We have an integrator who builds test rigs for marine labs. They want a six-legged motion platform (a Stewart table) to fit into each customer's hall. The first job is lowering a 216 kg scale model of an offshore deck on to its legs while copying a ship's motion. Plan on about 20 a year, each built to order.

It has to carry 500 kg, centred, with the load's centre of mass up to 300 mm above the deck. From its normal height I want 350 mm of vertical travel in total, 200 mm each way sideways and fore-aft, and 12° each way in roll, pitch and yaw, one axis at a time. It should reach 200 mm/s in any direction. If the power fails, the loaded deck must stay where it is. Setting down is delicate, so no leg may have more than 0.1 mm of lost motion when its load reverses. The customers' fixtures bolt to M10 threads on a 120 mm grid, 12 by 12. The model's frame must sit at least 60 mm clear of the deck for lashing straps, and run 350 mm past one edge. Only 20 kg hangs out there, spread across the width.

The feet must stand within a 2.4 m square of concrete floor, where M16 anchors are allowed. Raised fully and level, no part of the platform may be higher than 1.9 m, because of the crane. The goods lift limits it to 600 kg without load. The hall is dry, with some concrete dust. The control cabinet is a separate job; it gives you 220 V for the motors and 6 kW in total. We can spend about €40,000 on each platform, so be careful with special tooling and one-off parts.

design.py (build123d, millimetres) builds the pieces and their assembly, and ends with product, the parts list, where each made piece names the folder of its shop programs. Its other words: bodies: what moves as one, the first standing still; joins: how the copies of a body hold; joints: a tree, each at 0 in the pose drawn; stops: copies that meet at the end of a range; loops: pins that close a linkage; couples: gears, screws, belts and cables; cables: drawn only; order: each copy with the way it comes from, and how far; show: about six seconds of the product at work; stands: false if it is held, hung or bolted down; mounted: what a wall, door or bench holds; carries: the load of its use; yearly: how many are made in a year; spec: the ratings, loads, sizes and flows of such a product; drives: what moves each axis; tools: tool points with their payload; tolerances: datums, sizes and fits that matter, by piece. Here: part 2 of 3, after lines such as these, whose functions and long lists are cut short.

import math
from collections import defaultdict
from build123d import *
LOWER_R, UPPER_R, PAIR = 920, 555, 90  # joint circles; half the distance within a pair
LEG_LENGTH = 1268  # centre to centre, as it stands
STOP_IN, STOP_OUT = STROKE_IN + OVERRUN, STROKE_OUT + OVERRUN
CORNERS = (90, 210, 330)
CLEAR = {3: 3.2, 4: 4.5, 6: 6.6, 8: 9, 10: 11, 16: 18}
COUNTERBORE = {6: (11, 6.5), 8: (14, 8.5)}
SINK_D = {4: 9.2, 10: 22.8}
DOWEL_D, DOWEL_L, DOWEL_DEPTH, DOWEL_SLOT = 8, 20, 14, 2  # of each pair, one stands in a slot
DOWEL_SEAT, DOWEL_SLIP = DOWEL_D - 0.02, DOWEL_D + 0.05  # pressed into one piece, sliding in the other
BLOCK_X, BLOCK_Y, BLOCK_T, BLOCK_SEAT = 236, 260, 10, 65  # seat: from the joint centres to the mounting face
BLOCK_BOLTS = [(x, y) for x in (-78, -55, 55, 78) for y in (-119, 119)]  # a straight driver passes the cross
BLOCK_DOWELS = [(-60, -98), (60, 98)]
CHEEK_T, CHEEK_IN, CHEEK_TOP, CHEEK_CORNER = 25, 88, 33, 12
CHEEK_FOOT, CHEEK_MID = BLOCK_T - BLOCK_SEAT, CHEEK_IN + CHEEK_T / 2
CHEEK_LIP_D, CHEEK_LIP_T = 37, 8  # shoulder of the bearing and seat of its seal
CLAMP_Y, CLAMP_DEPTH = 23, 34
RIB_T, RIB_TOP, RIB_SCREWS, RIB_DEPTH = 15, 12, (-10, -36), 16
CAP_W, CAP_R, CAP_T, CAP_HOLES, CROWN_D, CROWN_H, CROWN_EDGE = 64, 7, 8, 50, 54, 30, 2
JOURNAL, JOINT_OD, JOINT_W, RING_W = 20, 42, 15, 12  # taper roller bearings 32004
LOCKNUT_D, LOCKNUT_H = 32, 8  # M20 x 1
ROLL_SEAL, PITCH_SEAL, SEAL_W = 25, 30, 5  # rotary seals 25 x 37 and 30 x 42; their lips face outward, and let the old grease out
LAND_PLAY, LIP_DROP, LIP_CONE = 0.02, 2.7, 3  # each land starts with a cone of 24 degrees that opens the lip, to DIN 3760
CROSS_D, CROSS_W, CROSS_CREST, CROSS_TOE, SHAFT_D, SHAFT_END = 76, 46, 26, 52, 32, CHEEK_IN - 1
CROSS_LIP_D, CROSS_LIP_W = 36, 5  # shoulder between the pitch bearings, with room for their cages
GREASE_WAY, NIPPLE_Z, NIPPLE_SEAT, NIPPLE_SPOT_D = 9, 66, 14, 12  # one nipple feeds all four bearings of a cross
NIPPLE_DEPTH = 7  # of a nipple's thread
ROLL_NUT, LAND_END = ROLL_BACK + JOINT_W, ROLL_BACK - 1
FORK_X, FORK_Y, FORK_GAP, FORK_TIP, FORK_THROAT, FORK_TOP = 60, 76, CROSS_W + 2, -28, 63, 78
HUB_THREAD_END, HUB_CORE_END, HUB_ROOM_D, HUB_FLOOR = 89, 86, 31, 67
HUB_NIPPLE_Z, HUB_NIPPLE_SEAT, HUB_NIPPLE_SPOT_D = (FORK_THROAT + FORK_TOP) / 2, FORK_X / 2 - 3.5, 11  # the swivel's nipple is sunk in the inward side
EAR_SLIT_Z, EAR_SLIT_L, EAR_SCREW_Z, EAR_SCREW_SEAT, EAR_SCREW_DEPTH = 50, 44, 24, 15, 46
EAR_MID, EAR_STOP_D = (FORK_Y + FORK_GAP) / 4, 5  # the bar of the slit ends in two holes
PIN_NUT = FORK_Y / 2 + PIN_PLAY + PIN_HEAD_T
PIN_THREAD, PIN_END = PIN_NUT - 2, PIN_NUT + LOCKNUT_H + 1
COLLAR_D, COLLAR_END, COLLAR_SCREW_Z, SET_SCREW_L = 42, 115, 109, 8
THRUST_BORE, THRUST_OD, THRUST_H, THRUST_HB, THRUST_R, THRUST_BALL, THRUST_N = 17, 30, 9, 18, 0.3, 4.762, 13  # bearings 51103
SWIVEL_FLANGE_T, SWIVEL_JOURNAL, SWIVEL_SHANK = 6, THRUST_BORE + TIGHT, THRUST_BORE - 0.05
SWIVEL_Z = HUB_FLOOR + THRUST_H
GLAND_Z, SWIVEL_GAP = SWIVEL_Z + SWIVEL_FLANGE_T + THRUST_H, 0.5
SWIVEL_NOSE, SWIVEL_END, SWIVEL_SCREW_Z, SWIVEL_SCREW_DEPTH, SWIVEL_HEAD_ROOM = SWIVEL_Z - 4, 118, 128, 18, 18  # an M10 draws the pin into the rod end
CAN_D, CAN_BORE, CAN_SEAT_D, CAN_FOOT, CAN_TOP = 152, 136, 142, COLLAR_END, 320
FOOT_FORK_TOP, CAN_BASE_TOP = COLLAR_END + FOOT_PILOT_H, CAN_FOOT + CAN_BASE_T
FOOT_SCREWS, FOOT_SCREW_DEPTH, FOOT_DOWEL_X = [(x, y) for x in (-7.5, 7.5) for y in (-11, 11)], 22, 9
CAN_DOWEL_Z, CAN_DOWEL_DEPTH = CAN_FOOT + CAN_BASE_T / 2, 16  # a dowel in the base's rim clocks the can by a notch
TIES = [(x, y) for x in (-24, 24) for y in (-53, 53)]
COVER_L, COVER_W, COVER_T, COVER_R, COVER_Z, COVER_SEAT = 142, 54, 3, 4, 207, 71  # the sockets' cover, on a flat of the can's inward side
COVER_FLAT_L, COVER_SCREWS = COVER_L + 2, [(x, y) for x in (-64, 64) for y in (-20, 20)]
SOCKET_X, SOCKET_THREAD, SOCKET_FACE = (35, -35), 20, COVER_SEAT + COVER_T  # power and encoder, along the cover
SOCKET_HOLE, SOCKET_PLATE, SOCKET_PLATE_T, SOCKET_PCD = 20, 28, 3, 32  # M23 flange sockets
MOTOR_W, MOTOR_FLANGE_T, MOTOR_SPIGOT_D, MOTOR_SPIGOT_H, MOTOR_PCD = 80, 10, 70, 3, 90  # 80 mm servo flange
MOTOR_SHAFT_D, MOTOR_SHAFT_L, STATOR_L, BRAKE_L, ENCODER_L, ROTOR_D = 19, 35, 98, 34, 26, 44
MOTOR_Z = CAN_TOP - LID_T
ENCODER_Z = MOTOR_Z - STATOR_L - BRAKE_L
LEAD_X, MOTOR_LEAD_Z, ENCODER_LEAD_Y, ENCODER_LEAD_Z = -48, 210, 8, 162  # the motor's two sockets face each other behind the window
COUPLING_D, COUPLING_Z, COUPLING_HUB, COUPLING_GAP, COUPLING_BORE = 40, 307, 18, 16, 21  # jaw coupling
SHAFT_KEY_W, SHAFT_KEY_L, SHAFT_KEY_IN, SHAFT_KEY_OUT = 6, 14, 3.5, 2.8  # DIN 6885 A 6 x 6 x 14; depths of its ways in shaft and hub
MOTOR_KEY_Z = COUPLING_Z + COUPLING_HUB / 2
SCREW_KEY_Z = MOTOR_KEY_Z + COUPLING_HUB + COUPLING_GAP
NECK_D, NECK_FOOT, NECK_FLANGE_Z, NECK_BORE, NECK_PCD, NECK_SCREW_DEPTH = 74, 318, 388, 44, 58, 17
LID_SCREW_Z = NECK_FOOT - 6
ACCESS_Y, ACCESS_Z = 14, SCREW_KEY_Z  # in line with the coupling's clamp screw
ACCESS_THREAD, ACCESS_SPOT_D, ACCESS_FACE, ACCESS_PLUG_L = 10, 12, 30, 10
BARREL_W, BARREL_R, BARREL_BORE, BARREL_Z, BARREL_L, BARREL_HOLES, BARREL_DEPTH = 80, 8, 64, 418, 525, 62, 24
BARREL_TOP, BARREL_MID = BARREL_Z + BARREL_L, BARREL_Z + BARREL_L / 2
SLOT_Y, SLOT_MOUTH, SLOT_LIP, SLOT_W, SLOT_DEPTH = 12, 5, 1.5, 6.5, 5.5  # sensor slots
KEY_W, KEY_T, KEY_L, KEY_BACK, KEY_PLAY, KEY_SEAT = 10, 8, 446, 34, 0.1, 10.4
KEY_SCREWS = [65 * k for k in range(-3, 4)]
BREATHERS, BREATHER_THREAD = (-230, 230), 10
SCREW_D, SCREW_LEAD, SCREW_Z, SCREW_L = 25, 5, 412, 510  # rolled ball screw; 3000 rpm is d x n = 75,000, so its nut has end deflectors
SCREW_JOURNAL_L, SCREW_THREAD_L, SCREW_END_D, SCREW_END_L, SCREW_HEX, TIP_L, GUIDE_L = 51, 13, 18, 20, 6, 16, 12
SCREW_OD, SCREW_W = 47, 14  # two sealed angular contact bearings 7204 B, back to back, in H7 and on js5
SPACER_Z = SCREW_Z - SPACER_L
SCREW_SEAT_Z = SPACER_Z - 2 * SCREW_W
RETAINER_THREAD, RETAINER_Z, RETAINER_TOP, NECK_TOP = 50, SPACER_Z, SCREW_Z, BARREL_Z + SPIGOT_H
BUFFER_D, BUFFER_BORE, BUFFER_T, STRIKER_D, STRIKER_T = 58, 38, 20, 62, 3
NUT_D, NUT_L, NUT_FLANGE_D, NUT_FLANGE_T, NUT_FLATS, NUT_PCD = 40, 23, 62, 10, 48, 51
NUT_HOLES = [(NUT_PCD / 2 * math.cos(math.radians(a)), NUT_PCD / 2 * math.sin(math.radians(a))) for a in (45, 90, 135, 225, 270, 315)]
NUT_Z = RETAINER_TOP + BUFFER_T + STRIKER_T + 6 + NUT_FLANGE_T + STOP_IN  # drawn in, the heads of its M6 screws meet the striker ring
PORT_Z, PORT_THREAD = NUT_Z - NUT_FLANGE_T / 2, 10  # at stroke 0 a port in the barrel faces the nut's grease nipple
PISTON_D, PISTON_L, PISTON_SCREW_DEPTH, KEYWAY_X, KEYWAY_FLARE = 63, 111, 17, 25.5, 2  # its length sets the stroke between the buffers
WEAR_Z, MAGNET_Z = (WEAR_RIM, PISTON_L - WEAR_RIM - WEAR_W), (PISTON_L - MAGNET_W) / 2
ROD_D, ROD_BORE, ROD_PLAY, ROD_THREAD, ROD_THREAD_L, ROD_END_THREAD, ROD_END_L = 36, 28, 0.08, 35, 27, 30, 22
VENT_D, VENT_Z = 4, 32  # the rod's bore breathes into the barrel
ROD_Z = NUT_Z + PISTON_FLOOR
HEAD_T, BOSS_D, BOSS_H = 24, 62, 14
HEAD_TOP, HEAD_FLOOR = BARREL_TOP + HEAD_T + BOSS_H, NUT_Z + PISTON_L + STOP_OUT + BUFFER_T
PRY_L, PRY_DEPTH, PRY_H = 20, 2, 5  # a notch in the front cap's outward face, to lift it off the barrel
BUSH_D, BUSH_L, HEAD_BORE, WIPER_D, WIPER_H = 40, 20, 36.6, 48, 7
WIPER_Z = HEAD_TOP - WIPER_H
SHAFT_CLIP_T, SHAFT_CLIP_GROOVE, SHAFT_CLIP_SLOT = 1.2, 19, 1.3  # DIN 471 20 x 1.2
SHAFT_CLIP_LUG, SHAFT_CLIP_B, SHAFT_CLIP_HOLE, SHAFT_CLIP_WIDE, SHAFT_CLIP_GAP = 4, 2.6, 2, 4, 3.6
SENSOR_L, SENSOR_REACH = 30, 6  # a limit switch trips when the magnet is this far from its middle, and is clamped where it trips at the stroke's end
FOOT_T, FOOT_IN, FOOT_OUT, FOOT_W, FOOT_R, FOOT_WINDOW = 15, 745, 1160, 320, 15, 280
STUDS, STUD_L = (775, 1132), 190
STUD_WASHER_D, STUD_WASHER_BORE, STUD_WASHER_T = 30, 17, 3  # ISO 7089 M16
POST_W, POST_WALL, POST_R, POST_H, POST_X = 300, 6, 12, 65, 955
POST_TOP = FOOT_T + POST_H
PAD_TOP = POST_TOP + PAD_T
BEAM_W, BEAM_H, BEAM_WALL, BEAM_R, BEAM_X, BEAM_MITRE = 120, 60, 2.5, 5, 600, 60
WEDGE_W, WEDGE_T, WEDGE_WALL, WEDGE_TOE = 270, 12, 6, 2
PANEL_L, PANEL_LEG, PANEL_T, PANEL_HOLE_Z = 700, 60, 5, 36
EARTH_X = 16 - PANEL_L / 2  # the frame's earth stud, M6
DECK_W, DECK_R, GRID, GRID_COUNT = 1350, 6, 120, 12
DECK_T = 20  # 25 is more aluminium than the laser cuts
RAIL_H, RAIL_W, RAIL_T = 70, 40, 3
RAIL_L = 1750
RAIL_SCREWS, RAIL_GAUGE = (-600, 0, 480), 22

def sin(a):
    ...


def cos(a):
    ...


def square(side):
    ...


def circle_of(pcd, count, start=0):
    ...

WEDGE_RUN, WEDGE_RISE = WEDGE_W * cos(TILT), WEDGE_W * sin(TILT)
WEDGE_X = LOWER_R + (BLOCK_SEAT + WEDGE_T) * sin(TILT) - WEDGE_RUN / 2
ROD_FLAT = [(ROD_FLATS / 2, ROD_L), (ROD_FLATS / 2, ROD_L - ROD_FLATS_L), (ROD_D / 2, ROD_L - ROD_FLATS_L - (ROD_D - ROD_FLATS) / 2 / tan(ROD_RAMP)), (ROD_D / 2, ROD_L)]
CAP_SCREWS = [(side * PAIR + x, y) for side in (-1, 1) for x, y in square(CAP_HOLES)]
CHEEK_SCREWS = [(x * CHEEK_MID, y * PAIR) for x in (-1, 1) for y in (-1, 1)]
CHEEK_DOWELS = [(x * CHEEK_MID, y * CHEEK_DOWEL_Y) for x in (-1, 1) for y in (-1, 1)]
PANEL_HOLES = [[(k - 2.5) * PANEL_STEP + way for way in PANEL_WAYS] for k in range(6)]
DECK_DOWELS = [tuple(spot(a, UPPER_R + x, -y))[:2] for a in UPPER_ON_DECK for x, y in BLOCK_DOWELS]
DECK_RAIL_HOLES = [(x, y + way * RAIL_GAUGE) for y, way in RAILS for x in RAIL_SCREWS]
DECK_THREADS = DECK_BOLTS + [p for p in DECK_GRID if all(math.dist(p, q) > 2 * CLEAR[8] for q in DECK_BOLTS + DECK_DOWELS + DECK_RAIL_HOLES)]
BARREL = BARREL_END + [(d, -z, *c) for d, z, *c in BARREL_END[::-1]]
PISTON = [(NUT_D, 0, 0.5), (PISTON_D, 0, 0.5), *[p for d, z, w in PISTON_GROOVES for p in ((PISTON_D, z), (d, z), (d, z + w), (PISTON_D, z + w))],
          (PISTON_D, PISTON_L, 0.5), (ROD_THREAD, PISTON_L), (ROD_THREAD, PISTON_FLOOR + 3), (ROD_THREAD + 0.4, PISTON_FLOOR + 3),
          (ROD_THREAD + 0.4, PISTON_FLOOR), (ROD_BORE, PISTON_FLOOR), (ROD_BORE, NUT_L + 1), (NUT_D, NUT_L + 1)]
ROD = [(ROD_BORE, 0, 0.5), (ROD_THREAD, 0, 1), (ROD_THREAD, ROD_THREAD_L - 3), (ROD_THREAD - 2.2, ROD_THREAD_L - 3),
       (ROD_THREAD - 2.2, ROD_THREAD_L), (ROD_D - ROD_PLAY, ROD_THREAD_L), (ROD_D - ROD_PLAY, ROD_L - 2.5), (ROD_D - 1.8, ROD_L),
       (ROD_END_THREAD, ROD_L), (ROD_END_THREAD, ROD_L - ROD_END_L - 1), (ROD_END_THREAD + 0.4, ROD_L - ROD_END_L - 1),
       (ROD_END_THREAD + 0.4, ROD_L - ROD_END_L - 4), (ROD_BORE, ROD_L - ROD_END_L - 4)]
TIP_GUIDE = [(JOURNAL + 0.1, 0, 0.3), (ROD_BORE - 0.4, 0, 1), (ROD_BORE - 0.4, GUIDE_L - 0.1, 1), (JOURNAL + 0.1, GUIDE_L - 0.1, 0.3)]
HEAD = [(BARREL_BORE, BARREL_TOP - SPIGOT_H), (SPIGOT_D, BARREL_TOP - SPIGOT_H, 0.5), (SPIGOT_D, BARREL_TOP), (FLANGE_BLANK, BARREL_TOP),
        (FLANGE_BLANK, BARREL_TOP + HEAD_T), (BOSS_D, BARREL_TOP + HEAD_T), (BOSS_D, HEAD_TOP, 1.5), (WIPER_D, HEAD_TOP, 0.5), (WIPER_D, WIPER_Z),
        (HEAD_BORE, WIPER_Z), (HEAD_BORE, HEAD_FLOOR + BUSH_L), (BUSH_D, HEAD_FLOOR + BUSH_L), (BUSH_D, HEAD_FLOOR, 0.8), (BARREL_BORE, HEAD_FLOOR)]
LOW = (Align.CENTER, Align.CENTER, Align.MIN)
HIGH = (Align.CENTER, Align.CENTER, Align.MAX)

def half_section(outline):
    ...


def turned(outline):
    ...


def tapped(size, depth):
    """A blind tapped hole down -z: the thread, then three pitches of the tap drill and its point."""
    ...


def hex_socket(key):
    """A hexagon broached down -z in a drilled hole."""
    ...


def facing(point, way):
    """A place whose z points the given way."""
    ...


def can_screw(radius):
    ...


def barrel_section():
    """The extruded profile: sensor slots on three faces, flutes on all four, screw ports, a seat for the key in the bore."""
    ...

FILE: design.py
def make_barrel():
    section = barrel_section()
    with BuildPart() as barrel:
        extrude(section, amount=BARREL_L / 2, both=True)
        revolve(half_section(BARREL), axis=Axis.Z, mode=Mode.INTERSECT)
        with Locations(*[facing((x, y, end * BARREL_L / 2), (0, 0, end)) for x, y in square(BARREL_HOLES) for end in (-1, 1)]):
            Cylinder(8 / 2, BARREL_DEPTH, align=HIGH, mode=Mode.SUBTRACT)
        with Locations(*[facing((BARREL_W / 2, 0, z), (1, 0, 0)) for z in KEY_SCREWS]):
            CounterSinkHole(CLEAR[4] / 2, SINK_D[4] / 2, BARREL_W / 4, 90)
        with Locations(*[facing((BARREL_W / 2, 0, z), (1, 0, 0)) for z in BREATHERS]):
            Cylinder(BREATHER_THREAD / 2, BARREL_W / 4, align=HIGH, mode=Mode.SUBTRACT)
        with Locations(facing((-BARREL_W / 2, 0, PORT_Z - BARREL_MID), (-1, 0, 0))):
            Cylinder(PORT_THREAD / 2, BARREL_W / 4, align=HIGH, mode=Mode.SUBTRACT)
    return barrel.part


def make_guide_key():
    with BuildPart() as key:
        Box(KEY_T, KEY_W, KEY_L)
        with Locations(*[facing((KEY_T / 2, 0, z), (1, 0, 0)) for z in KEY_SCREWS]):
            Hole(4 / 2)
    return key.part


def make_piston():
    thread = tapped(6, PISTON_SCREW_DEPTH)
    with BuildPart() as piston:
        revolve(half_section(PISTON), axis=Axis.Z)
        with Locations((KEYWAY_X, 0, 0)):
            Box(PISTON_D, KEY_W + KEY_PLAY, PISTON_L, align=(Align.MIN, Align.CENTER, Align.MIN), mode=Mode.SUBTRACT)
        with BuildSketch(Plane.YZ.offset(KEYWAY_X)), Locations((0, PISTON_L)):  # the keyway's mouth leads the key in
            RegularPolygon((KEY_W + KEY_PLAY) / 2 + KEYWAY_FLARE, 4)
        extrude(amount=PISTON_D, mode=Mode.SUBTRACT)
        with Locations(*[facing((x, y, 0), (0, 0, -1)) for x, y in NUT_HOLES]):
            add(thread, mode=Mode.SUBTRACT)
    return piston.part


def make_piston_rod():
    with BuildPart() as rod:
        revolve(half_section(ROD), axis=Axis.Z)
        with Locations(facing((0, 0, VENT_Z), (0, 1, 0))):
            Cylinder(VENT_D / 2, ROD_D, align=LOW, mode=Mode.SUBTRACT)
        with BuildSketch(Plane.XZ):
            for side in (-1, 1):
                Polygon(*[(side * x, z) for x, z in ROD_FLAT][::side], align=None)
        extrude(amount=ROD_D, both=True, mode=Mode.SUBTRACT)
    return rod.part


def make_tip_guide():
    with BuildPart() as guide:
        revolve(half_section(TIP_GUIDE), axis=Axis.Z)
    return guide.part


def make_front_cap():
    with BuildPart() as cap:
        revolve(half_section(HEAD), axis=Axis.Z)
        with BuildSketch():
            Rectangle(BARREL_W, BARREL_W)
        extrude(amount=LEG_LENGTH, mode=Mode.INTERSECT)
        with Locations(*[(x, y, BARREL_TOP + HEAD_T) for x, y in square(BARREL_HOLES)]):
            CounterBoreHole(CLEAR[8] / 2, COUNTERBORE[8][0] / 2, COUNTERBORE[8][1])
        with BuildSketch(Plane.XY.offset(BARREL_TOP)), Locations((BARREL_W / 2, 0)):
            SlotOverall(PRY_L, 2 * PRY_DEPTH, rotation=90)
        extrude(amount=PRY_H, mode=Mode.SUBTRACT)
    return cap.part


# ---------------------------------------------------------------- deck
def make_deck():
    with BuildPart() as deck:
        with BuildSketch():
            RectangleRounded(DECK_W, DECK_W, DECK_R)
            for holes, d in ((DECK_THREADS, 10), (DECK_DOWELS, DOWEL_SEAT), (DECK_RAIL_HOLES, CLEAR[8])):
                with Locations(*holes):
                    Circle(d / 2, mode=Mode.SUBTRACT)
        extrude(amount=DECK_T)
    return deck.part


def rail(way):
    """A channel lying on its back, flush with the deck's edge at +x; way is the side of the flange that is bolted down."""
    with BuildPart() as channel:
        with BuildSketch(Plane.YZ.offset(DECK_W / 2)):
            with Locations((0, RAIL_W / 2)):
                Rectangle(RAIL_H, RAIL_W)
                with Locations((0, RAIL_T)):
                    Rectangle(RAIL_H - 2 * RAIL_T, RAIL_W, mode=Mode.SUBTRACT)
        extrude(amount=-RAIL_L)
        with Locations(*[facing((x, way * RAIL_H / 2, RAIL_GAUGE), (0, way, 0)) for x in RAIL_SCREWS]):
            Hole(CLEAR[8] / 2, RAIL_T)
    return channel.part


def make_left_rail():
    return rail(1)


def make_right_rail():
    return rail(-1)


# ---------------------------------------------------------------- bought parts
CAP_HEAD = {3: (5.5, 2.5), 4: (7, 3), 6: (10, 5), 8: (13, 6), 10: (16, 8)}  # ISO 4762: head diameter, key
SUNK_HEAD = {4: (9, 2.5), 10: (22.4, 6)}  # ISO 10642
HEX_NUT = {6: (10, 5.2), 8: (13, 6.8), 16: (24, 14.8)}  # ISO 4032: across flats, height
SPRING_WASHER_OD, SPRING_WASHER_S, SPRING_WASHER_B = 11.8, 1.6, 2.5  # DIN 127 B M6, pressed flat
NYLOC_H, NYLOC_D = 9.2, (12.2, 10.4)  # ISO 7040 M8: over the insert
SOCKET_FLANGE, SOCKET_REAR, SHELL_END, PLUG_AXIS, PLUG_DROP, INLINE_L = 4, 9, 46, 39, 42, 55
LEAD_T, LEAD_W, LEAD_L, LEAD_NOSE, LEAD_WALL, LEAD_EXIT, LATCH_W = 10, 14, 14, 8, 1.5, 10, 4  # the motor's latching plugs
NIPPLE_AF, NIPPLE_H, NIPPLE_L = 7, 3, 5.5  # DIN 3405 A M6
PLUG_HEAD, PLUG_L = {10: (14, 2, 5), 12: (17, 3, 6)}, 6  # blanking plugs: the collar's diameter and height, key
P_CLIP_NYLON_D = 6  # diameter of the cable or bundle that it holds
P_CLIP_NYLON_W = 10  # width of the band
P_CLIP_NYLON_T = 1.2  # thickness of the band
P_CLIP_NYLON_BEND = 1  # inner radius of the upper leg's bend
P_CLIP_NYLON_HOLE = 4.4  # screw hole
P_CLIP_NYLON_HX = 11.0  # from the cable's axis to the screw
P_CLIP_NYLON_END = 16.0  # from the cable's axis to the legs' end


def socket_screw(outline, top, key, depth):
    with BuildPart() as screw:
        revolve(half_section(outline), axis=Axis.Z)
        with BuildSketch(Plane.XY.offset(top)):
            RegularPolygon(key / 2, 6, major_radius=False)
        extrude(amount=-depth, mode=Mode.SUBTRACT)
    return screw.part


def make_cap_screw(d, length):
    head, key = CAP_HEAD[d]
    return socket_screw([(0, -length), (d, -length, 0.6), (d, 0), (head, 0), (head, d, head / 20), (0, d)], d, key, 0.55 * d)


def make_sunk_screw(d, length):
    head, key = SUNK_HEAD[d]
    return socket_screw([(0, -length), (d, -length, d / 10), (d, (d - head) / 2), (head, 0), (0, 0)], 0, key, 0.44 * d)


def make_set_screw(d, length):
    return socket_screw([(0, -length), (d, -length, 0.6), (d, 0), (0, 0)], 0, d / 2, 3.9)


def make_hex_nut(d):
    flats, height = HEX_NUT[d]
    with BuildPart() as nut:
        with BuildSketch():
            RegularPolygon(flats / 2, 6, major_radius=False)
            Circle(d / 2, mode=Mode.SUBTRACT)
        extrude(amount=height)
    return nut.part


def make_rail_nut():
    hexagon, height = make_hex_nut(8), HEX_NUT[8][1]
    with BuildPart() as nut:
        add(hexagon)
        revolve(half_section([(8, height), (NYLOC_D[0], height), (NYLOC_D[1], NYLOC_H), (8, NYLOC_H)]), axis=Axis.Z)
    return nut.part


def make_p_clip_nylon_band():
    r, b = P_CLIP_NYLON_D / 2 + P_CLIP_NYLON_T / 2, P_CLIP_NYLON_BEND + P_CLIP_NYLON_T / 2  # to the middle of the band: the loop, the upper leg's bend
    zl, zu = r + P_CLIP_NYLON_T / 2, 1.5 * P_CLIP_NYLON_T + 0.2
    fall = math.asin((zl - zu - b) / (r + b))
    xb = (r + b) * math.cos(fall)
    deg = math.degrees(fall)
    with BuildPart() as band:
        with BuildLine(Plane.XZ) as path:
            Line((P_CLIP_NYLON_END, P_CLIP_NYLON_T / 2), (0, P_CLIP_NYLON_T / 2))
            CenterArc((0, zl), r, -90, -270 - deg)
            CenterArc((xb, zu + b), b, 180 - deg, 90 + deg)
            Line((xb, zu), (P_CLIP_NYLON_END, zu))
        with BuildSketch(Plane(origin=(P_CLIP_NYLON_END, 0, P_CLIP_NYLON_T / 2), x_dir=(0, 1, 0), z_dir=(-1, 0, 0))):
            Rectangle(P_CLIP_NYLON_W, P_CLIP_NYLON_T)
        sweep(path=path.line)
        with Locations((P_CLIP_NYLON_HX, 0)):
            Cylinder(P_CLIP_NYLON_HOLE / 2, 10, mode=Mode.SUBTRACT)
        fillet(band.edges().filter_by(Axis.Z).group_by(Axis.X)[-1], 0.4 * P_CLIP_NYLON_W)  # the legs' rounded ends
    return band.part


def make_spring_washer_washer():
    with BuildPart() as washer:
        Cylinder(SPRING_WASHER_OD / 2, SPRING_WASHER_S, align=(Align.CENTER, Align.CENTER, Align.MIN))
        Cylinder(SPRING_WASHER_OD / 2 - SPRING_WASHER_B, 3 * SPRING_WASHER_S, mode=Mode.SUBTRACT)
        with Locations(Location((SPRING_WASHER_OD / 2, 0, SPRING_WASHER_S / 2), (30, 0, 0))):  # the slanting split
            Box(SPRING_WASHER_OD / 2, 0.12 * SPRING_WASHER_B + 0.1, 4 * SPRING_WASHER_S, mode=Mode.SUBTRACT)
    return washer.part


def make_dowel():
    return turned([(0, 0), (DOWEL_D, 0, 0.8), (DOWEL_D, DOWEL_L, 0.8), (0, DOWEL_L)])


def make_levelling_stud():
    return turned([(0, -STUD_L), (16, -STUD_L, 0.6), (16, 0, 0.6), (0, 0)])


def make_taper_cup():
    """The outer ring of a taper roller bearing, its back on z = 0."""
    return turned([(JOINT_OD - 8.6, 0), (JOINT_OD, 0, 0.6), (JOINT_OD, RING_W), (JOINT_OD - 3, RING_W)])


def make_taper_cone():
    """The inner ring with its rollers, drawn as their envelope; its back is on z = JOINT_W."""  # rollers and cage are one solid with it
    race = [(JOINT_OD - 8.68 + 5.6 * z / RING_W, z) for z in (2, RING_W - 0.5)]
    return turned([(JOURNAL, 0.5), (JOURNAL + 6, 0.5), (JOURNAL + 6, 2), *race, (JOINT_OD - 12, RING_W + 1), (JOINT_OD - 12, JOINT_W), (JOURNAL, JOINT_W, 0.6)])


def ball_race(play, inset):
    """Where the two parts of a sealed ball bearing meet: seal, raceway, seal."""
    half = [(SCREW_OD - 8 - play, inset), (SCREW_OD - 8 - play, 3.5), (SCREW_OD - 5 - play, 5.5)]
    return half + [(d, SCREW_W - z) for d, z in half[::-1]]


def make_screw_bearing_outer():
    return turned([(SCREW_OD, 0, 0.6), (SCREW_OD, SCREW_W, 0.6), *ball_race(0, 0)[::-1]])


def make_screw_bearing_inner():  # balls, cage and both seals are one solid with the inner ring
    rib = JOURNAL + 10
    return turned([(JOURNAL, 0, 0.6), (rib, 0), (rib, 0.5), *ball_race(0.08, 0.5), (rib, SCREW_W - 0.5), (rib, SCREW_W), (JOURNAL, SCREW_W, 0.6)])


def make_joint_seal(bore, outside):
    """A rotary seal, its back on z = 0."""  # its lip is drawn as it sits on the shaft
    lip = [(bore + 4, 1.4), (bore + 3, SEAL_W - 0.5), (bore + 2, SEAL_W - 0.5), (bore - LAND_PLAY, SEAL_W - 1.5), (bore + 2, 0)]
    return turned([(outside, 0, 0.5), (outside, SEAL_W, 0.5), (outside - 3, SEAL_W), (outside - 3, 1.4), *lip])


def make_grease_nipple():
    """A flush nipple with a funnel for the gun's point; its hexagon seats on z = 0."""
    with BuildPart() as nipple:
        with BuildSketch():
            RegularPolygon(NIPPLE_AF / 2, 6, major_radius=False)
        extrude(amount=NIPPLE_H)
        Cylinder(6 / 2, NIPPLE_L, align=HIGH)
        with Locations((0, 0, NIPPLE_H)):
            CounterSinkHole(1, NIPPLE_AF / 2 - 1, counter_sink_angle=90)  # its ball valve is left out
    return nipple.part


def make_blanking_plug(d):
    collar, height, key = PLUG_HEAD[d]
    return socket_screw([(0, -PLUG_L), (d, -PLUG_L, 0.6), (d, 0), (collar, 0), (collar, height, 0.5), (0, height)], height, key, 0.8 * key)


def key_seat(d, z):
    """The floor of a keyway in a shaft of diameter d; x runs along the shaft."""
    return Plane((0, SHAFT_KEY_IN - d / 2, z), (0, 0, 1), (0, -1, 0))


def make_shaft_key():
    with BuildPart() as key:
        with BuildSketch():
            SlotOverall(SHAFT_KEY_L, SHAFT_KEY_W)
        extrude(amount=SHAFT_KEY_W)
    return key.part


def make_locknut():
    with BuildPart() as nut:
        revolve(half_section([(JOURNAL, 0), (LOCKNUT_D, 0, 1.5), (LOCKNUT_D, LOCKNUT_H, 0.5), (JOURNAL, LOCKNUT_H)]), axis=Axis.Z)
        with PolarLocations(LOCKNUT_D / 2, 4):
            Box(4, 4, 3 * LOCKNUT_H, mode=Mode.SUBTRACT)
    return nut.part


def split_ring(outside, bore, height, gap):
    with BuildPart() as band:
        with BuildSketch():
            Circle(outside / 2)
            Circle(bore / 2, mode=Mode.SUBTRACT)
            Rectangle(outside, gap, align=(Align.MIN, Align.CENTER), mode=Mode.SUBTRACT)
        extrude(amount=height)
    return band.part

def make_shaft_clip_ring():
    inner = SHAFT_CLIP_GROOVE / 2  # it sits on the groove's floor
    across = SHAFT_CLIP_GAP / 2 + SHAFT_CLIP_WIDE / 2  # from the middle to a plier hole
    with BuildPart() as ring:
        with BuildSketch() as flat:
            with Locations((0, 0.2 * SHAFT_CLIP_B)):
                Circle(inner + 0.8 * SHAFT_CLIP_B)  # off centre: the ring thins towards its lugs
            with Locations((-across, -0.6 * inner), (across, -0.6 * inner)):
                Rectangle(SHAFT_CLIP_WIDE, inner + SHAFT_CLIP_LUG, align=(Align.CENTER, Align.MAX))
            Circle(inner + SHAFT_CLIP_LUG, mode=Mode.INTERSECT)
            Circle(inner, mode=Mode.SUBTRACT)
            Rectangle(SHAFT_CLIP_GAP, inner + 2 * SHAFT_CLIP_LUG, align=(Align.CENTER, Align.MAX), mode=Mode.SUBTRACT)
            fillet(flat.vertices(), 0.15 * SHAFT_CLIP_B)
            down = math.sqrt((inner + SHAFT_CLIP_LUG - SHAFT_CLIP_HOLE) ** 2 - across**2)
            with Locations((-across, -down), (across, -down)):
                Circle(SHAFT_CLIP_HOLE / 2, mode=Mode.SUBTRACT)  # for the pliers
        extrude(amount=SHAFT_CLIP_T)
    return ring.part


def thrust_helper(bore, outside):
    with BuildPart() as washer:
        Cylinder(outside / 2, (THRUST_H - 0.55 * THRUST_BALL) / 2, align=LOW)
        Cylinder(bore / 2, THRUST_H, mode=Mode.SUBTRACT)
        fillet(washer.edges().filter_by(GeomType.CIRCLE).group_by(Axis.Z)[0], THRUST_R)
        with Locations((0, 0, THRUST_H / 2 + 0.02 * THRUST_BALL - 0.02)):
            Torus((THRUST_BORE + THRUST_OD) / 4, 0.52 * THRUST_BALL, mode=Mode.SUBTRACT)  # the groove that the balls run in
    return washer.part


def make_thrust_housing_washer():
    return thrust_helper(THRUST_HB, THRUST_OD)


def make_thrust_balls():
    with BuildPart() as balls:
        Cylinder((THRUST_BORE + THRUST_OD) / 4 + 0.58 * THRUST_BALL, 0.35 * THRUST_BALL)  # the cage
        Cylinder((THRUST_BORE + THRUST_OD) / 4 - 0.58 * THRUST_BALL, THRUST_H, mode=Mode.SUBTRACT)
        with PolarLocations((THRUST_BORE + THRUST_OD) / 4, THRUST_N):
            Sphere(THRUST_BALL / 2)
    return Pos(0, 0, THRUST_H / 2) * balls.part


def make_thrust_shaft_washer():
    return Location((0, 0, THRUST_H), (180, 0, 0)) * thrust_helper(THRUST_BORE, THRUST_OD - 0.2)


def make_ball_screw():
    end, groove, socket = -SCREW_JOURNAL_L - SCREW_END_L, SCREW_L + GUIDE_L, hex_socket(SCREW_HEX)
    outline = [(0, end), (SCREW_END_D, end, 0.5), (SCREW_END_D, -SCREW_JOURNAL_L), (JOURNAL, -SCREW_JOURNAL_L, 0.5), (JOURNAL, 0),
               (SCREW_D, 0, 0.3), (SCREW_D, SCREW_L, 1), (JOURNAL, SCREW_L), (JOURNAL, groove),
               (SHAFT_CLIP_GROOVE, groove), (SHAFT_CLIP_GROOVE, groove + SHAFT_CLIP_SLOT), (JOURNAL, groove + SHAFT_CLIP_SLOT),
               (JOURNAL, SCREW_L + TIP_L, 0.5), (0, SCREW_L + TIP_L)]
    with BuildPart() as screw:
        revolve(half_section(outline), axis=Axis.Z)
        with BuildSketch(key_seat(SCREW_END_D, SCREW_KEY_Z - SCREW_Z)):
            SlotOverall(SHAFT_KEY_L, SHAFT_KEY_W)
        extrude(amount=SHAFT_KEY_W, mode=Mode.SUBTRACT)
        with Locations(facing((0, 0, end), (0, 0, -1))):
            add(socket, mode=Mode.SUBTRACT)
    return screw.part


def make_ball_nut():
    with BuildPart() as nut:
        revolve(half_section([(SCREW_D + 0.1, -NUT_FLANGE_T), (NUT_FLANGE_D, -NUT_FLANGE_T), (NUT_FLANGE_D, 0), (NUT_D - 0.02, 0),
                              (NUT_D - 0.02, NUT_L, 0.8), (SCREW_D + 0.1, NUT_L)]), axis=Axis.Z)
        Box(NUT_FLATS, 2 * NUT_FLANGE_D, 4 * NUT_L, mode=Mode.INTERSECT)
        with Locations(*NUT_HOLES):
            Hole(CLEAR[6] / 2)
        with Locations(facing((-NUT_FLATS / 2, 0, PORT_Z - NUT_Z), (-1, 0, 0))):
            CounterBoreHole(3 / 2, 6 / 2, NIPPLE_DEPTH, NUT_FLATS / 2)
    return nut.part


def make_wiper():
    return turned([(ROD_D + 1.5, 0), (WIPER_D, 0, 0.4), (WIPER_D, WIPER_H), (ROD_D + 3.5, WIPER_H), (ROD_D + 1, WIPER_H + 3), (ROD_D - ROD_PLAY, WIPER_H + 3)])


def motor_section(relief):
    with BuildSketch() as section:
        RectangleRounded(MOTOR_W, MOTOR_W, 6)
        with Locations(*square(MOTOR_W)):
            RectangleRounded(2 * relief, 2 * relief, 0.4 * relief, mode=Mode.SUBTRACT)
    return section.sketch


def lead_socket():
    """A socket on the motor, with a lug for the plug's latch; its mouth is on z = 0, and its foot toward +x."""
    with BuildPart() as socket:
        with Locations((LEAD_T / 2, 0, 0)):
            Box(2 * LEAD_T, LEAD_W, LEAD_L, align=LOW)
        with Locations((-LEAD_T / 2, 0, 4)):
            Box(1.6, LATCH_W, 2)
        Box(LEAD_T - 2 * LEAD_WALL, LEAD_W - 2 * LEAD_WALL, LEAD_NOSE + 0.5, align=LOW, mode=Mode.SUBTRACT)
    return socket.part


def make_lead_plug():
    """Its nose goes into a socket of the motor, and its latch snaps over the lug."""
    latch = [(0, -12), (0, -9), (1, -9), (1, 5.05), (0.3, 5.05), (1, 7.5), (2, 7.5), (2, -12)]  # out from the plug's side, and along it
    with BuildPart() as plug:
        Box(LEAD_T, LEAD_W, LEAD_L, align=HIGH)
        Box(LEAD_T - 2 * LEAD_WALL - 0.1, LEAD_W - 2 * LEAD_WALL - 0.1, LEAD_NOSE, align=LOW)
        with BuildSketch(Plane.XZ):
            Polygon(*[(-LEAD_T / 2 - out, z) for out, z in latch], align=None)
        extrude(amount=LATCH_W / 2, both=True)
    return plug.part


def make_motor_stator():
    """Flange, spigot and stator housing of the servo motor; the flange's face is on z = 0."""
    section, socket = motor_section(15), lead_socket()
    with BuildPart() as stator:
        with BuildSketch():
            RectangleRounded(MOTOR_W, MOTOR_W, 6)
            with Locations(*circle_of(MOTOR_PCD, 4, 45)):
                Circle(CLEAR[6] / 2, mode=Mode.SUBTRACT)
        extrude(amount=-MOTOR_FLANGE_T)
        extrude(section, amount=-STATOR_L)
        Cylinder(MOTOR_SPIGOT_D / 2 - 0.01, MOTOR_SPIGOT_H, align=LOW)
        with Locations((LEAD_X, 0, MOTOR_LEAD_Z - MOTOR_Z)):
            add(socket)
        with Locations((0, 0, -STATOR_L / 2)):
            Cylinder(ROTOR_D / 2 + 0.5, STATOR_L - 28, mode=Mode.SUBTRACT)
        Hole(MOTOR_SHAFT_D / 2 + 0.02)
    return stator.part


def make_motor_rotor():
    tail = -STATOR_L - BRAKE_L - ENCODER_L / 2
    outline = [(0, tail), (8, tail), (8, -STATOR_L - BRAKE_L + 1), (MOTOR_SHAFT_D, -STATOR_L - BRAKE_L + 1), (MOTOR_SHAFT_D, 14.05 - STATOR_L), (ROTOR_D, 14.05 - STATOR_L),
               (ROTOR_D, -14.05), (MOTOR_SHAFT_D, -14.05), (MOTOR_SHAFT_D, MOTOR_SHAFT_L, 0.8), (0, MOTOR_SHAFT_L)]
    with BuildPart() as rotor:
        revolve(half_section(outline), axis=Axis.Z)
        with BuildSketch(key_seat(MOTOR_SHAFT_D, MOTOR_KEY_Z - MOTOR_Z)):
            SlotOverall(SHAFT_KEY_L, SHAFT_KEY_W)
        extrude(amount=SHAFT_KEY_W, mode=Mode.SUBTRACT)
    return rotor.part


def make_motor_brake():
    section = motor_section(15)
    with BuildPart() as brake:
        extrude(section, amount=-BRAKE_L)
        Hole(MOTOR_SHAFT_D / 2 + 0.5)
    return brake.part


def make_motor_encoder():
    socket = lead_socket()
    with BuildPart() as encoder:
        Cylinder(MOTOR_W / 2 - 4, ENCODER_L, align=HIGH)
        chamfer(encoder.edges().sort_by(Axis.Z)[0], 3)
        with Locations(Location((LEAD_X, ENCODER_LEAD_Y, ENCODER_LEAD_Z - ENCODER_Z), (180, 0, 0))):
            add(socket)
        Cylinder(4.5, ENCODER_L / 2 + 1, align=HIGH, mode=Mode.SUBTRACT)
    return encoder.part


def make_coupling_hub(bore):
    """A slit clamp hub with a keyway and three jaws; its back is on z = 0."""
    with BuildPart() as hub:
        Cylinder(COUPLING_D / 2, COUPLING_HUB, align=LOW)
        with Locations((0, 0, COUPLING_HUB)), PolarLocations(0, 3, -15):
            Cylinder(COUPLING_D / 2, COUPLING_GAP - 1, 30, align=(Align.MIN, Align.MIN, Align.MIN))
        with Locations((0, 0, COUPLING_HUB)):
            Cylinder(COUPLING_BORE / 2 + 3, COUPLING_GAP, align=LOW, mode=Mode.SUBTRACT)
        Hole(bore / 2)
        Box(1.5, COUPLING_D, COUPLING_HUB, align=(Align.CENTER, Align.MIN, Align.MIN), mode=Mode.SUBTRACT)
        Box(SHAFT_KEY_W, bore / 2 + SHAFT_KEY_OUT, COUPLING_HUB, align=(Align.CENTER, Align.MAX, Align.MIN), mode=Mode.SUBTRACT)
    return hub.part


def make_coupling_spider():
    with BuildPart() as spider:
        Cylinder(COUPLING_BORE / 2 + 3, COUPLING_GAP - 2, align=LOW)
        with PolarLocations(0, 6, 15):
            Cylinder(COUPLING_D / 2, COUPLING_GAP - 2, 30, align=(Align.MIN, Align.MIN, Align.MIN))
        Hole(COUPLING_BORE / 2)
    return spider.part


def make_limit_sensor():
    """It slides in a slot of the barrel; x = 0 is the barrel's face."""
    with BuildPart() as sensor:
        with Locations((SLOT_LIP, 0, 0)):
            Box(SLOT_DEPTH - SLOT_LIP, SLOT_W - 0.2, SENSOR_L, align=(Align.MIN, Align.CENTER, Align.CENTER))
        Box(SLOT_DEPTH, SLOT_MOUTH - 0.2, SENSOR_L, align=(Align.MIN, Align.CENTER, Align.CENTER))
    return sensor.part


def make_breather():
    with BuildPart() as breather:
        with BuildSketch():
            RegularPolygon(14 / 2, 6, major_radius=False)
        extrude(amount=4)
        Cylinder(11 / 2, 5, align=LOW)
        Cylinder(BREATHER_THREAD / 2, 5.5, align=HIGH)
    return breather.part


def make_panel_socket(thread):
    """A keyed round socket; its flange seats on z = 0. A shell closes its back, and grips the cable in a gland."""
    back = [(0, -SHELL_END), (thread - 4, -SHELL_END, 1.5), (thread - 4, 12 - SHELL_END), (thread - 2, 12 - SHELL_END, 0.5), (thread - 2, -SOCKET_REAR)]
    return turned([*back, (thread, -SOCKET_REAR, 0.8), (thread, 0), (thread + 6, 0), (thread + 6, SOCKET_FLANGE, 0.5),
                   (thread + 3, SOCKET_FLANGE), (thread + 3, 18, 0.8), (thread - 2, 18), (thread - 2, 8), (0, 8)])


def make_flange_socket():
    """A keyed round socket; its square flange seats on z = 0."""
    outline = [(0, -SOCKET_REAR), (SOCKET_HOLE - 0.2, -SOCKET_REAR, 0.8), (SOCKET_HOLE - 0.2, 0), (SOCKET_THREAD + 3, 0), (SOCKET_THREAD + 3, 18, 0.8),
               (SOCKET_THREAD - 2, 18), (SOCKET_THREAD - 2, 8), (0, 8)]
    with BuildPart() as socket:
        revolve(half_section(outline), axis=Axis.Z)
        with BuildSketch():
            RectangleRounded(SOCKET_PLATE, SOCKET_PLATE, 2.5)
            with PolarLocations(SOCKET_PCD / 2, 4, 45):
                Circle(CLEAR[3] / 2, mode=Mode.SUBTRACT)
        extrude(amount=SOCKET_PLATE_T)
    return socket.part


def make_angle_plug():
    """Its coupling ring screws on to a socket, and its elbow can be set to any side; the cable leaves along +x."""
    ring_outline = [(SOCKET_THREAD + 3, 8), (SOCKET_THREAD + 9, 8, 1), (SOCKET_THREAD + 9, 26, 1), (SOCKET_THREAD + 3, 26),
                    (SOCKET_THREAD + 3, PLUG_AXIS + 13, 4), (0, PLUG_AXIS + 13), (0, 18), (SOCKET_THREAD + 3, 18)]
    outlet = turned([(0, 0), (20, 0), (20, 24), (23, 24, 1), (23, PLUG_DROP - 6, 1), (15, PLUG_DROP - 6), (13, PLUG_DROP), (0, PLUG_DROP)])
    with BuildPart() as plug:
        revolve(half_section(ring_outline), axis=Axis.Z)
        with Locations(facing((0, 0, PLUG_AXIS), (1, 0, 0))):
            add(outlet)
    return plug.part


def make_inline_plug():
    """A mated pair of M12 cable connectors, hanging down from z = 0."""
    half = [(9, 0), (14, -9), (14, -19), (16, -19), (16, -INLINE_L / 2 + 0.5), (13, -INLINE_L / 2 + 0.5)]
    return turned([(0, -INLINE_L), *[(d, -INLINE_L - z) for d, z in half], *half[::-1], (0, 0)])


# ---------------------------------------------------------------- where each copy sits, what carries it, and how it goes in
places, bodies = defaultdict(list), defaultdict(list, base=[])
joins, joints, loops, couples, stops, drives, cables, order = ([] for _ in range(8))
X, Y, Z = Vector(1, 0, 0), Vector(0, 1, 0), Vector(0, 0, 1)
OVER = Rot(180, 0, 0)


def at(frame, x=0, y=0, z=0):
    return (frame * Pos(x, y, z)).position


def along(frame, way):
    return at(frame, *way) - frame.position


def copy(piece, body, place):
    places[piece].append(place)
    bodies[body].append(f"{piece}-{len(places[piece])}")
    return bodies[body][-1]


def put(steps, names, way=Z, travel=60):
    names = [names] if isinstance(names, str) else names
    steps.append({"put": names, "from": way, "travel": travel} if steps else {"put": names})


def fit(steps, piece, body, *spots, way=Z, travel=60):
    """Copies of a piece that go in together, from the side to which their own `way` points."""
    names = [copy(piece, body, place) for place in spots]
    put(steps, names, along(spots[0], way), travel)
    return names if len(names) > 1 else names[0]


def put_group(steps, name, inner, way, travel):
    steps += [{"group": name, "steps": inner}, {"put": ["@" + name], "from": way, "travel": travel}]


def bearing(steps, kind, place, housing, shaft, way=Z, travel=50, grip="press"):
    """A bearing's two rings, put in as one; housing and shaft are (body, copy or None)."""
    rings = [copy(f"{kind} outer ring", housing[0], place), copy(f"{kind} inner ring", shaft[0], place)]
    put(steps, rings, along(place, way), travel)
    joins.extend([name, seat[1], how] for name, seat, how in zip(rings, (housing, shaft), (grip, "press")) if seat[1])
    return rings


def hinge(name, on, moves, centre, axis, swing=None):
    joints.append({"name": name, "type": "hinge", "on": on, "moves": moves, "at": centre, "axis": axis, **({"range": sorted(swing)} if swing else {})})


def weld(a, *others):
    joins.extend([a, b, "weld"] for b in others)


def build_base():
    """The welded floor frame (MAG fillets); gives the three sloping seats."""
    frames, posts, tops = [Rot(0, 0, a) for a in CORNERS], [], []
    plates = fit(order, "Corner plate", "base", *frames)
    for frame, plate in zip(frames, plates):
        posts.append(fit(order, "Pedestal", "base", frame * Pos(POST_X, 0, FOOT_T)))
        weld(plate, posts[-1])
    for k, a in enumerate(CORNERS):
        beams.append(fit(order, "Base beam", "base", Rot(0, 0, a - 30) * Pos(0, BEAM_X, POST_TOP - BEAM_H / 2), travel=100))
        weld(beams[-1], posts[k], posts[(k + 1) % 3])
    for frame, post, block in zip(frames, posts, LOWER_BLOCKS):
        pad = fit(order, "Pedestal pad", "base", frame * Pos(POST_X, 0, POST_TOP))
        sides = fit(order, "Wedge side", "base", *[frame * Pos(WEDGE_X, y, PAD_TOP) * Rot(90, 0, 0) for y in (WEDGE_W / 2, WEDGE_WALL - WEDGE_W / 2)], way=Y)
        back = fit(order, "Wedge back", "base", frame * Plane((WEDGE_X + WEDGE_RUN - WEDGE_WALL, 0, PAD_TOP), Y, X).location)
        tops.append(fit(order, "Wedge top", "base", block * Pos(0, 0, -BLOCK_SEAT)))
        weld(pad, post, *sides, back)
        weld(back, *sides)
        weld(tops[-1], *sides)
    weld(fit(order, "Connector panel", "base", PANEL), beams[1])
    # a stud is turned by two nuts jammed on its top, and locked by its own nut; the levelled plates are then packed, and anchored to the floor
    for frame in frames:
        fit(order, "Levelling stud", "base", *[frame * Pos(x, 0, STUD_L) for x in STUDS])
        for piece, z in (("Stud washer", FOOT_T), ("Stud nut", FOOT_T + STUD_WASHER_T)):
            fit(order, piece, "base", *[frame * Pos(x, 0, z) for x in STUDS], travel=STUD_L)
    for k, piece in enumerate(("Power", "Encoder", "Sensor")):
        fit(order, f"{piece} panel socket", "base", *[PANEL * facing((ways[k], 0, PANEL_HOLE_Z), -Y) for ways in PANEL_HOLES])
    fit(order, "Earth screw M6x20", "base", PANEL * facing((EARTH_X, PANEL_T, PANEL_HOLE_Z), Y), travel=30)
    for piece, y in (("Earth lock washer", 0), ("Earth nut", -SPRING_WASHER_S)):
        fit(order, piece, "base", PANEL * facing((EARTH_X, y, PANEL_HOLE_Z), -Y), travel=30)
    return tops


def build_cross(name, centre, roll, pitch):
    """A cross with its two pitch bearings, which stand back to back on its shoulder, each behind a seal."""
    steps, body, axis, shaft = [], f"{name} cross", Plane(centre, roll, pitch).location, Plane(centre, pitch.cross(roll), roll).location
    cross = fit(steps, "Cross", body, shaft)
    for side in (axis, axis * OVER):
        bearing(steps, "Joint bearing", side * Pos(0, 0, CROSS_LIP_W / 2), (body, cross), (FORK_BODY[name], None))
        joins.append([fit(steps, "Pitch seal", body, side * Pos(0, 0, CROSS_W / 2 - SEAL_W), travel=20), cross, "press"])
    fit(steps, "Grease nipple", body, shaft * facing((0, NIPPLE_SEAT, NIPPLE_Z), Y), travel=20)
    return dict(name=name, cross=cross, steps=steps, axis=axis, centre=centre, roll=roll, pitch=pitch)


def pin_fork(joint, fork, frame):
    """Both lands go in greased. The sleeve goes first, and the pin is pushed by hand through both cones and the sleeve.
    A key holds the pin while its nut preloads the bearings through the sleeve; then the ears clamp both, with 15 N m on screws of class 12.9."""
    steps, body, axis = joint["steps"], FORK_BODY[joint["name"]], joint["axis"]
    sleeve = fit(steps, "Pin sleeve", body, axis, travel=40)
    pin = fit(steps, "Pitch pin", body, axis, way=-Z, travel=PIN_END + FORK_Y / 2 + 2)
    fit(steps, "Painted locknut", body, axis * Pos(0, 0, PIN_NUT), travel=20)
    fit(steps, "Screw M6x25", body, *[frame * facing((-EAR_SCREW_SEAT, y, EAR_SCREW_Z), -X) for y in (-EAR_MID, EAR_MID)], travel=45)
    joins.extend([[pin, fork, "clamp"], [sleeve, fork, "clamp"]])


def build_block(frame, body, pair):
    """Cheeks, rib, plate, seals, roll bearings and caps, closed round a pair of crosses."""
    faces, cheeks, steps = [frame * Rot(0, 0, turn) * Plane((CHEEK_IN, 0, 0), Y, X).location for turn in (0, 180)], [], []
    for joint in pair:
        put_group(steps, f"{joint['name']} joint", joint["steps"], along(frame, Z), 60)
    cheeks.append(fit(steps, "Cheek", body, faces[0]))
    fit(steps, "Block rib", body, frame, way=-Z, travel=100)
    cheeks.append(fit(steps, "Cheek", body, faces[1]))
    for face in faces:
        fit(steps, "Screw M8x30", body, *[face * Pos(0, y, CHEEK_T - COUNTERBORE[8][1]) for y in RIB_SCREWS])
    dowels = fit(steps, "Dowel", body, *[frame * Pos(x, y, CHEEK_FOOT + DOWEL_DEPTH - 2 - DOWEL_L) for x, y in CHEEK_DOWELS], way=-Z, travel=30)
    joins.extend([dowel, cheeks[x < 0], "press"] for dowel, (x, y) in zip(dowels, CHEEK_DOWELS))
    fit(steps, "Block plate", body, frame * Pos(0, 0, -BLOCK_SEAT), way=-Z, travel=30)
    fit(steps, "Sunk screw M10x30", body, *[frame * Pos(x, y, 0.2 - BLOCK_SEAT) * OVER for x, y in CHEEK_SCREWS])
    for face, cheek in zip(faces, cheeks):
        for x in (-PAIR, PAIR):
            joint = min(pair, key=lambda j: (j["centre"] - at(face, x)).length)
            cross = f"{joint['name']} cross"
            filler = fit(steps, "Slit filler", body, face * Plane((x, 0, 0), (-x, 0, 0), (0, x, 0)).location, way=Y, travel=30)
            joins.extend([[filler, cheek, "glue"], [fit(steps, "Roll seal", body, face * Pos(x, 0, SEAL_W) * OVER, way=-Z, travel=40), cheek, "press"]])
            bearing(steps, "Joint bearing", face * Pos(x, 0, CHEEK_LIP_T), (body, cheek), (cross, joint["cross"]), travel=40, grip="clamp")
            fit(steps, "Locknut", cross, face * Pos(x, 0, ROLL_NUT - CHEEK_IN), travel=20)
        # 2 N m on each clamp screw grips the cup without pinching its rollers
        fit(steps, "Screw M6x25", body, *[face * facing((x, CHEEK_TOP - COUNTERBORE[6][1], CHEEK_T / 2), Y) for x in (-CLAMP_Y, CLAMP_Y)], travel=35)
        fit(steps, "Bearing cap", body, *[face * Pos(x, 0, CHEEK_T) for x in (-PAIR, PAIR)], travel=20)
        fit(steps, "Painted screw M6x20", body, *[face * Pos(x, y, CHEEK_T + CAP_T) for x, y in CAP_SCREWS], travel=30)
    return steps


def mount_block(steps, name, block_steps, frame, body, seat):
    """A block, built on the bench, goes on to two dowels in its seat and is bolted down."""
    dowels = fit(steps, "Dowel", body, *[frame * Pos(x, y, -BLOCK_SEAT - DOWEL_DEPTH + 2) for x, y in BLOCK_DOWELS], travel=40)
    joins.extend([dowel, seat, "press"] for dowel in dowels)
    put_group(steps, name, block_steps, along(frame, Z), 60)
    fit(steps, "Screw M10x25", body, *[frame * Pos(x, y, CHEEK_FOOT) for x, y in BLOCK_BOLTS], travel=120)


def build_swivel(n, top, steps):
    """The upper fork with its rod end, which turns on a flanged pin between two thrust bearings; a bronze gland closes them in.
    The bearings come apart: a flat tube first presses each shaft washer on to the pin, whose other end stands on the anvil; the rest is laid in by hand."""
    inner, pressed, rod, swivel = [], [], f"rod {n}", f"rod fork {n}"
    on_floor, under_gland = top * Pos(0, 0, HUB_FLOOR), top * Pos(0, 0, GLAND_Z) * OVER
    pin = fit(pressed, "Swivel pin", rod, top)
    for place in (on_floor, under_gland):
        joins.append([fit(pressed, "Swivel bearing shaft washer", rod, place, way=-Z), pin, "press"])
    fork = fit(inner, "Fork", swivel, top)
    fit(inner, "Swivel bearing housing washer", swivel, on_floor)
    fit(inner, "Swivel bearing balls", rod, on_floor)
    put_group(inner, f"swivel pin {n}", pressed, along(top, Z), 60)
    fit(inner, "Swivel bearing balls", rod, under_gland, way=-Z)
    fit(inner, "Swivel bearing housing washer", swivel, under_gland, way=-Z)
    fit(inner, "Swivel gland", swivel, top)  # 2 N m preloads both bearings; its thread lock cures before the room is greased
    fit(inner, "Rod end", rod, top, travel=40)
    fit(inner, "Screw M10x25", rod, top * Pos(0, 0, SWIVEL_SCREW_Z))  # 45 N m, 25 kN: with the leg's peak the pin's end bears 310 MPa
    fit(inner, "Set screw", rod, top * facing((SWIVEL_SHANK / 2 + SET_SCREW_L, 0, COLLAR_SCREW_Z), X), travel=20)
    fit(inner, "Swivel plug", swivel, top * Pos(0, 0, FORK_THROAT) * OVER, travel=FORK_THROAT - FORK_TIP + 10)  # with thread sealant
    fit(inner, "Grease nipple", swivel, top * facing((-HUB_NIPPLE_SEAT, 0, HUB_NIPPLE_Z), -X), travel=20)  # pumped until grease shows at the collar
    put_group(steps, f"swivel {n}", inner, along(top, Z), 80)
    return fork


def build_foot(n, leg, steps):
    """The lower fork with its dowel, which a set screw keeps from working up into the can."""
    case = f"cylinder {n}"
    fork = fit(steps, "Foot fork", case, leg, travel=80)
    joins.append([fit(steps, "Dowel", case, leg * Pos(FOOT_DOWEL_X, 0, FOOT_FORK_TOP + 0.5 - DOWEL_DEPTH), travel=30), fork, "press"])
    fit(steps, "Set screw", case, leg * facing((FOOT_DOWEL_X + DOWEL_D / 2 + SET_SCREW_L, 0, COLLAR_SCREW_Z), X), travel=20)
    return fork


def mount_can_base(n, leg):
    inner, case = [], f"cylinder {n}"
    joins.append([fit(inner, "Can base", case, leg), fit(inner, "Dowel", case, leg * facing((DOWEL_L + 0.5 - CAN_D / 2, 0, CAN_DOWEL_Z), -X), travel=30), "press"])
    put_group(order, f"can base {n}", inner, along(leg, Z), 40)
    fit(order, "Screw M8x30", case, *[leg * Pos(x, y, CAN_BASE_TOP) for x, y in FOOT_SCREWS])  # 20 N m, 14 kN each: 200 MPa under the heads


def build_leg(n, leg):
    """One electric cylinder, built on the bench from the neck outward, and set on its can's base; gives the copies that slide in it."""
    steps, (case, screw, rod, swivel) = [], (f"{part} {n}" for part in ("cylinder", "screw", "rod", "rod fork"))
    above = len(bodies[rod])

    def on(z, x=0, y=0):
        return leg * Pos(x, y, z)

    fit(steps, "Neck", case, leg)
    for z in (SCREW_SEAT_Z, SCREW_SEAT_Z + SCREW_W):  # the retainer clamps their outer rings, and the locknut their inner ones
        bearing(steps, "Screw bearing", on(z), (case, None), (screw, None), travel=60)
    retainer = fit(steps, "Bearing retainer", case, leg)
    low_buffer = fit(steps, "Buffer", case, on(RETAINER_TOP))
    striker = fit(steps, "Striker ring", case, on(RETAINER_TOP + BUFFER_T))

    inner, spindle, nut = [], copy("Ball screw", screw, on(SCREW_Z)), copy("Ball nut", rod, on(NUT_Z))
    put(inner, [spindle, nut])
    fit(inner, "Bearing spacer", screw, on(SPACER_Z), way=-Z, travel=80)
    fit(inner, "Grease nipple", rod, leg * facing((-NUT_FLATS / 2, 0, PORT_Z), -X), travel=20)
    piston = fit(inner, "Piston", rod, on(NUT_Z), travel=SCREW_L)
    heads = fit(inner, "Screw M6x25", rod, *[on(NUT_Z - NUT_FLANGE_T, x, y) * OVER for x, y in NUT_HOLES], travel=35)
    for piece, z in (("Wear ring", WEAR_Z[0]), ("Magnet ring", MAGNET_Z), ("Wear ring", WEAR_Z[1])):
        joins.append([fit(inner, piece, rod, on(NUT_Z + z), way=-X, travel=BARREL_BORE), piston, "snap"])
    fit(inner, "Tip guide", screw, on(SCREW_Z + SCREW_L))
    joins.append([fit(inner, "Shaft circlip", screw, on(SCREW_Z + SCREW_L + GUIDE_L)), spindle, "snap"])
    fit(inner, "Piston rod", rod, on(ROD_Z), travel=300)
    put_group(steps, f"screw and rod {n}", inner, along(leg, Z), 120)  # a push fit: the locknut draws it home, while a key holds the screw's end
    fit(steps, "Locknut", screw, on(SCREW_SEAT_Z) * OVER, travel=80)
    steps.append({"put": [copy("Shaft key", screw, leg * key_seat(SCREW_END_D, SCREW_KEY_Z).location)], "path": [along(leg, Y * -5), along(leg, Z * -50)]})
    screw_hub = fit(steps, "Coupling screw hub", screw, on(COUPLING_Z + 2 * COUPLING_HUB + COUPLING_GAP) * Rot(0, 180, 0))
    fit(steps, "Coupling spider", screw, on(COUPLING_Z + COUPLING_HUB + 1), way=-Z)

    inner = []
    barrel = fit(inner, "Barrel", case, on(BARREL_MID))
    fit(inner, "Guide key", case, on(BARREL_MID, KEY_BACK - KEY_T / 2), travel=BARREL_L)
    fit(inner, "Sunk screw M4x12", case, *[leg * facing((BARREL_W / 2 - 0.1, 0, BARREL_MID + z), X) for z in KEY_SCREWS], travel=20)
    fit(inner, "Port plug", case, leg * facing((-BARREL_W / 2, 0, PORT_Z), -X), travel=20)
    fit(inner, "Breather", case, *[leg * facing((BARREL_W / 2, 0, BARREL_MID + z), X) for z in BREATHERS], travel=20)
    sensors = fit(inner, "Limit sensor", case, *[on(z, -BARREL_W / 2, y) for y, z in SENSORS], travel=BARREL_L)
    joins.extend([sensor, barrel, "clamp"] for sensor in sensors)
    put_group(steps, f"barrel {n}", inner, along(leg, Z), LEG_LENGTH - BARREL_Z)
    fit(steps, "Screw M8x45", case, *[on(NECK_FLANGE_Z, x, y) * OVER for x, y in square(BARREL_HOLES)])

    inner = []
    head = fit(inner, "Front cap", case, leg)
    bush = fit(inner, "Rod bush", case, on(HEAD_FLOOR), way=-Z)
    wiper = fit(inner, "Wiper", case, on(WIPER_Z))
    high_buffer = fit(inner, "Buffer", case, on(HEAD_FLOOR - BUFFER_T), way=-Z)
    put_group(steps, f"front cap {n}", inner, along(leg, Z), 250)
    fit(steps, "Screw M8x35", case, *[on(BARREL_TOP + HEAD_T - COUNTERBORE[8][1], x, y) for x, y in square(BARREL_HOLES)])

    fit(steps, "Can lid", case, leg, way=-Z)
    fit(steps, "Screw M6x20", case, *[on(LID_SCREW_Z, x, y) * OVER for x, y in circle_of(NECK_PCD, 4)])
    motor = [copy("Motor stator", case, on(MOTOR_Z)), copy("Motor rotor", screw, on(MOTOR_Z)),
             copy("Motor brake", case, on(MOTOR_Z - STATOR_L)), copy("Motor encoder", case, on(ENCODER_Z))]
    inner = [{"put": motor}]
    fit(inner, "Shaft key", screw, leg * key_seat(MOTOR_SHAFT_D, MOTOR_KEY_Z).location, travel=20)
    motor_hub = fit(inner, "Coupling motor hub", screw, on(COUPLING_Z))
    put_group(steps, f"motor {n}", inner, along(leg, -Z), 60)
    fit(steps, "Screw M6x20", case, *[on(MOTOR_Z - MOTOR_FLANGE_T, x, y) * OVER for x, y in circle_of(MOTOR_PCD, 4, 45)], travel=160)
    fit(steps, "Access plug", case, leg * facing((-ACCESS_FACE, ACCESS_Y, ACCESS_Z), -X), travel=20)
    fit(steps, "Motor can", case, leg, way=-Z, travel=200)
    fit(steps, "Sunk screw M4x12", case, leg * can_screw(CAN_D / 2 - 0.1), travel=20)

    # the cover is wired on the bench: its sockets are screwed on, and each lead is threaded through before its plug is crimped on;
    # it is held aside while both plugs are latched through the window, and the leads are laid in loops behind it
    inner, seat = [], leg * Plane((-COVER_SEAT, 0, COVER_Z), Z, -X).location
    fit(inner, "Socket cover", case, seat)
    mouths = on(MOTOR_LEAD_Z, LEAD_X), on(ENCODER_LEAD_Z, LEAD_X, ENCODER_LEAD_Y) * OVER
    for piece, x, part, mouth in zip(("Power", "Encoder"), SOCKET_X, motor[::3], mouths):
        flange, plug = seat * Pos(x, 0, COVER_T), copy(f"{piece} lead plug", case, mouth)
        fit(inner, f"{piece} socket", case, flange)
        fit(inner, "Screw M3x8", case, *[flange * Pos(i, j, SOCKET_PLATE_T) for i, j in circle_of(SOCKET_PCD, 4, 45)], travel=30)
        steps.append({"put": [plug], "path": [along(mouth, Z * -(LEAD_NOSE + 1)), along(mouth, X * -50)]})
        joins.append([plug, part, "snap"])
    put_group(steps, f"socket cover {n}", inner, along(leg, -X), 40)
    fit(steps, "Screw M4x10", case, *[seat * Pos(x, y, COVER_T) for x, y in COVER_SCREWS], travel=20)
    put_group(order, f"leg {n}", steps, along(leg, Z), 80)  # it is propped until the deck is on
    fit(order, "Tie screw M8x200", case, *[on(CAN_TOP - COUNTERBORE[8][1], x, y) for x, y in TIES], travel=210)  # 12 N m, crosswise: more dishes base and lid

    # bush and wiper are sold oversize for their seats, and are drawn as they sit
    joins.extend([[low_buffer, retainer, "glue"], [striker, low_buffer, "glue"], [high_buffer, head, "glue"], [bush, head, "press"], [wiper, head, "press"],
                  [screw_hub, spindle, "clamp"], [motor_hub, motor[1], "clamp"]])
    name, axis = f"leg {n}", along(leg, Z)
    joints.append({"name": name, "type": "slide", "on": case, "moves": rod, "at": at(leg, z=HEAD_TOP), "axis": axis, "range": [-STOP_IN, STOP_OUT]})
    hinge(f"screw {n}", case, screw, at(leg, z=SCREW_Z), axis)
    hinge(f"swivel {n}", rod, swivel, at(leg, z=LEG_LENGTH - SWIVEL_Z), axis)
    couples.append({"follows": f"screw {n}", "drive": name, "ratio": -360 / SCREW_LEAD, "between": [spindle, nut], "unit": True})
    stops.extend([{"joint": name, "at": -STOP_IN, "between": [heads[0], striker]}, {"joint": name, "at": STOP_OUT, "between": [piston, high_buffer]}])
    thrust = 2 * math.pi * 0.9 * 1000 / SCREW_LEAD  # newtons for each N m of the motor
    drives.append({"joint": name, "by": motor[:2], "rated": round(3.18 * thrust, -2), "peak": round(9.55 * thrust, -2), "speed": 3000 / 60 * SCREW_LEAD, "brake": True})
    return bodies[rod][above:]


def lean(leg):
    """1 if the leg leans toward its own +y, else -1."""
    return -math.copysign(1, along(leg, Y).Z)


def outlet(leg, z):
    """A plug on the can's inward side; x is the way in which its cable leaves."""
    return leg * Plane((-SOCKET_FACE, 0, z), (0, lean(leg) * sin(PLUG_TURN), -cos(PLUG_TURN)), -X).location
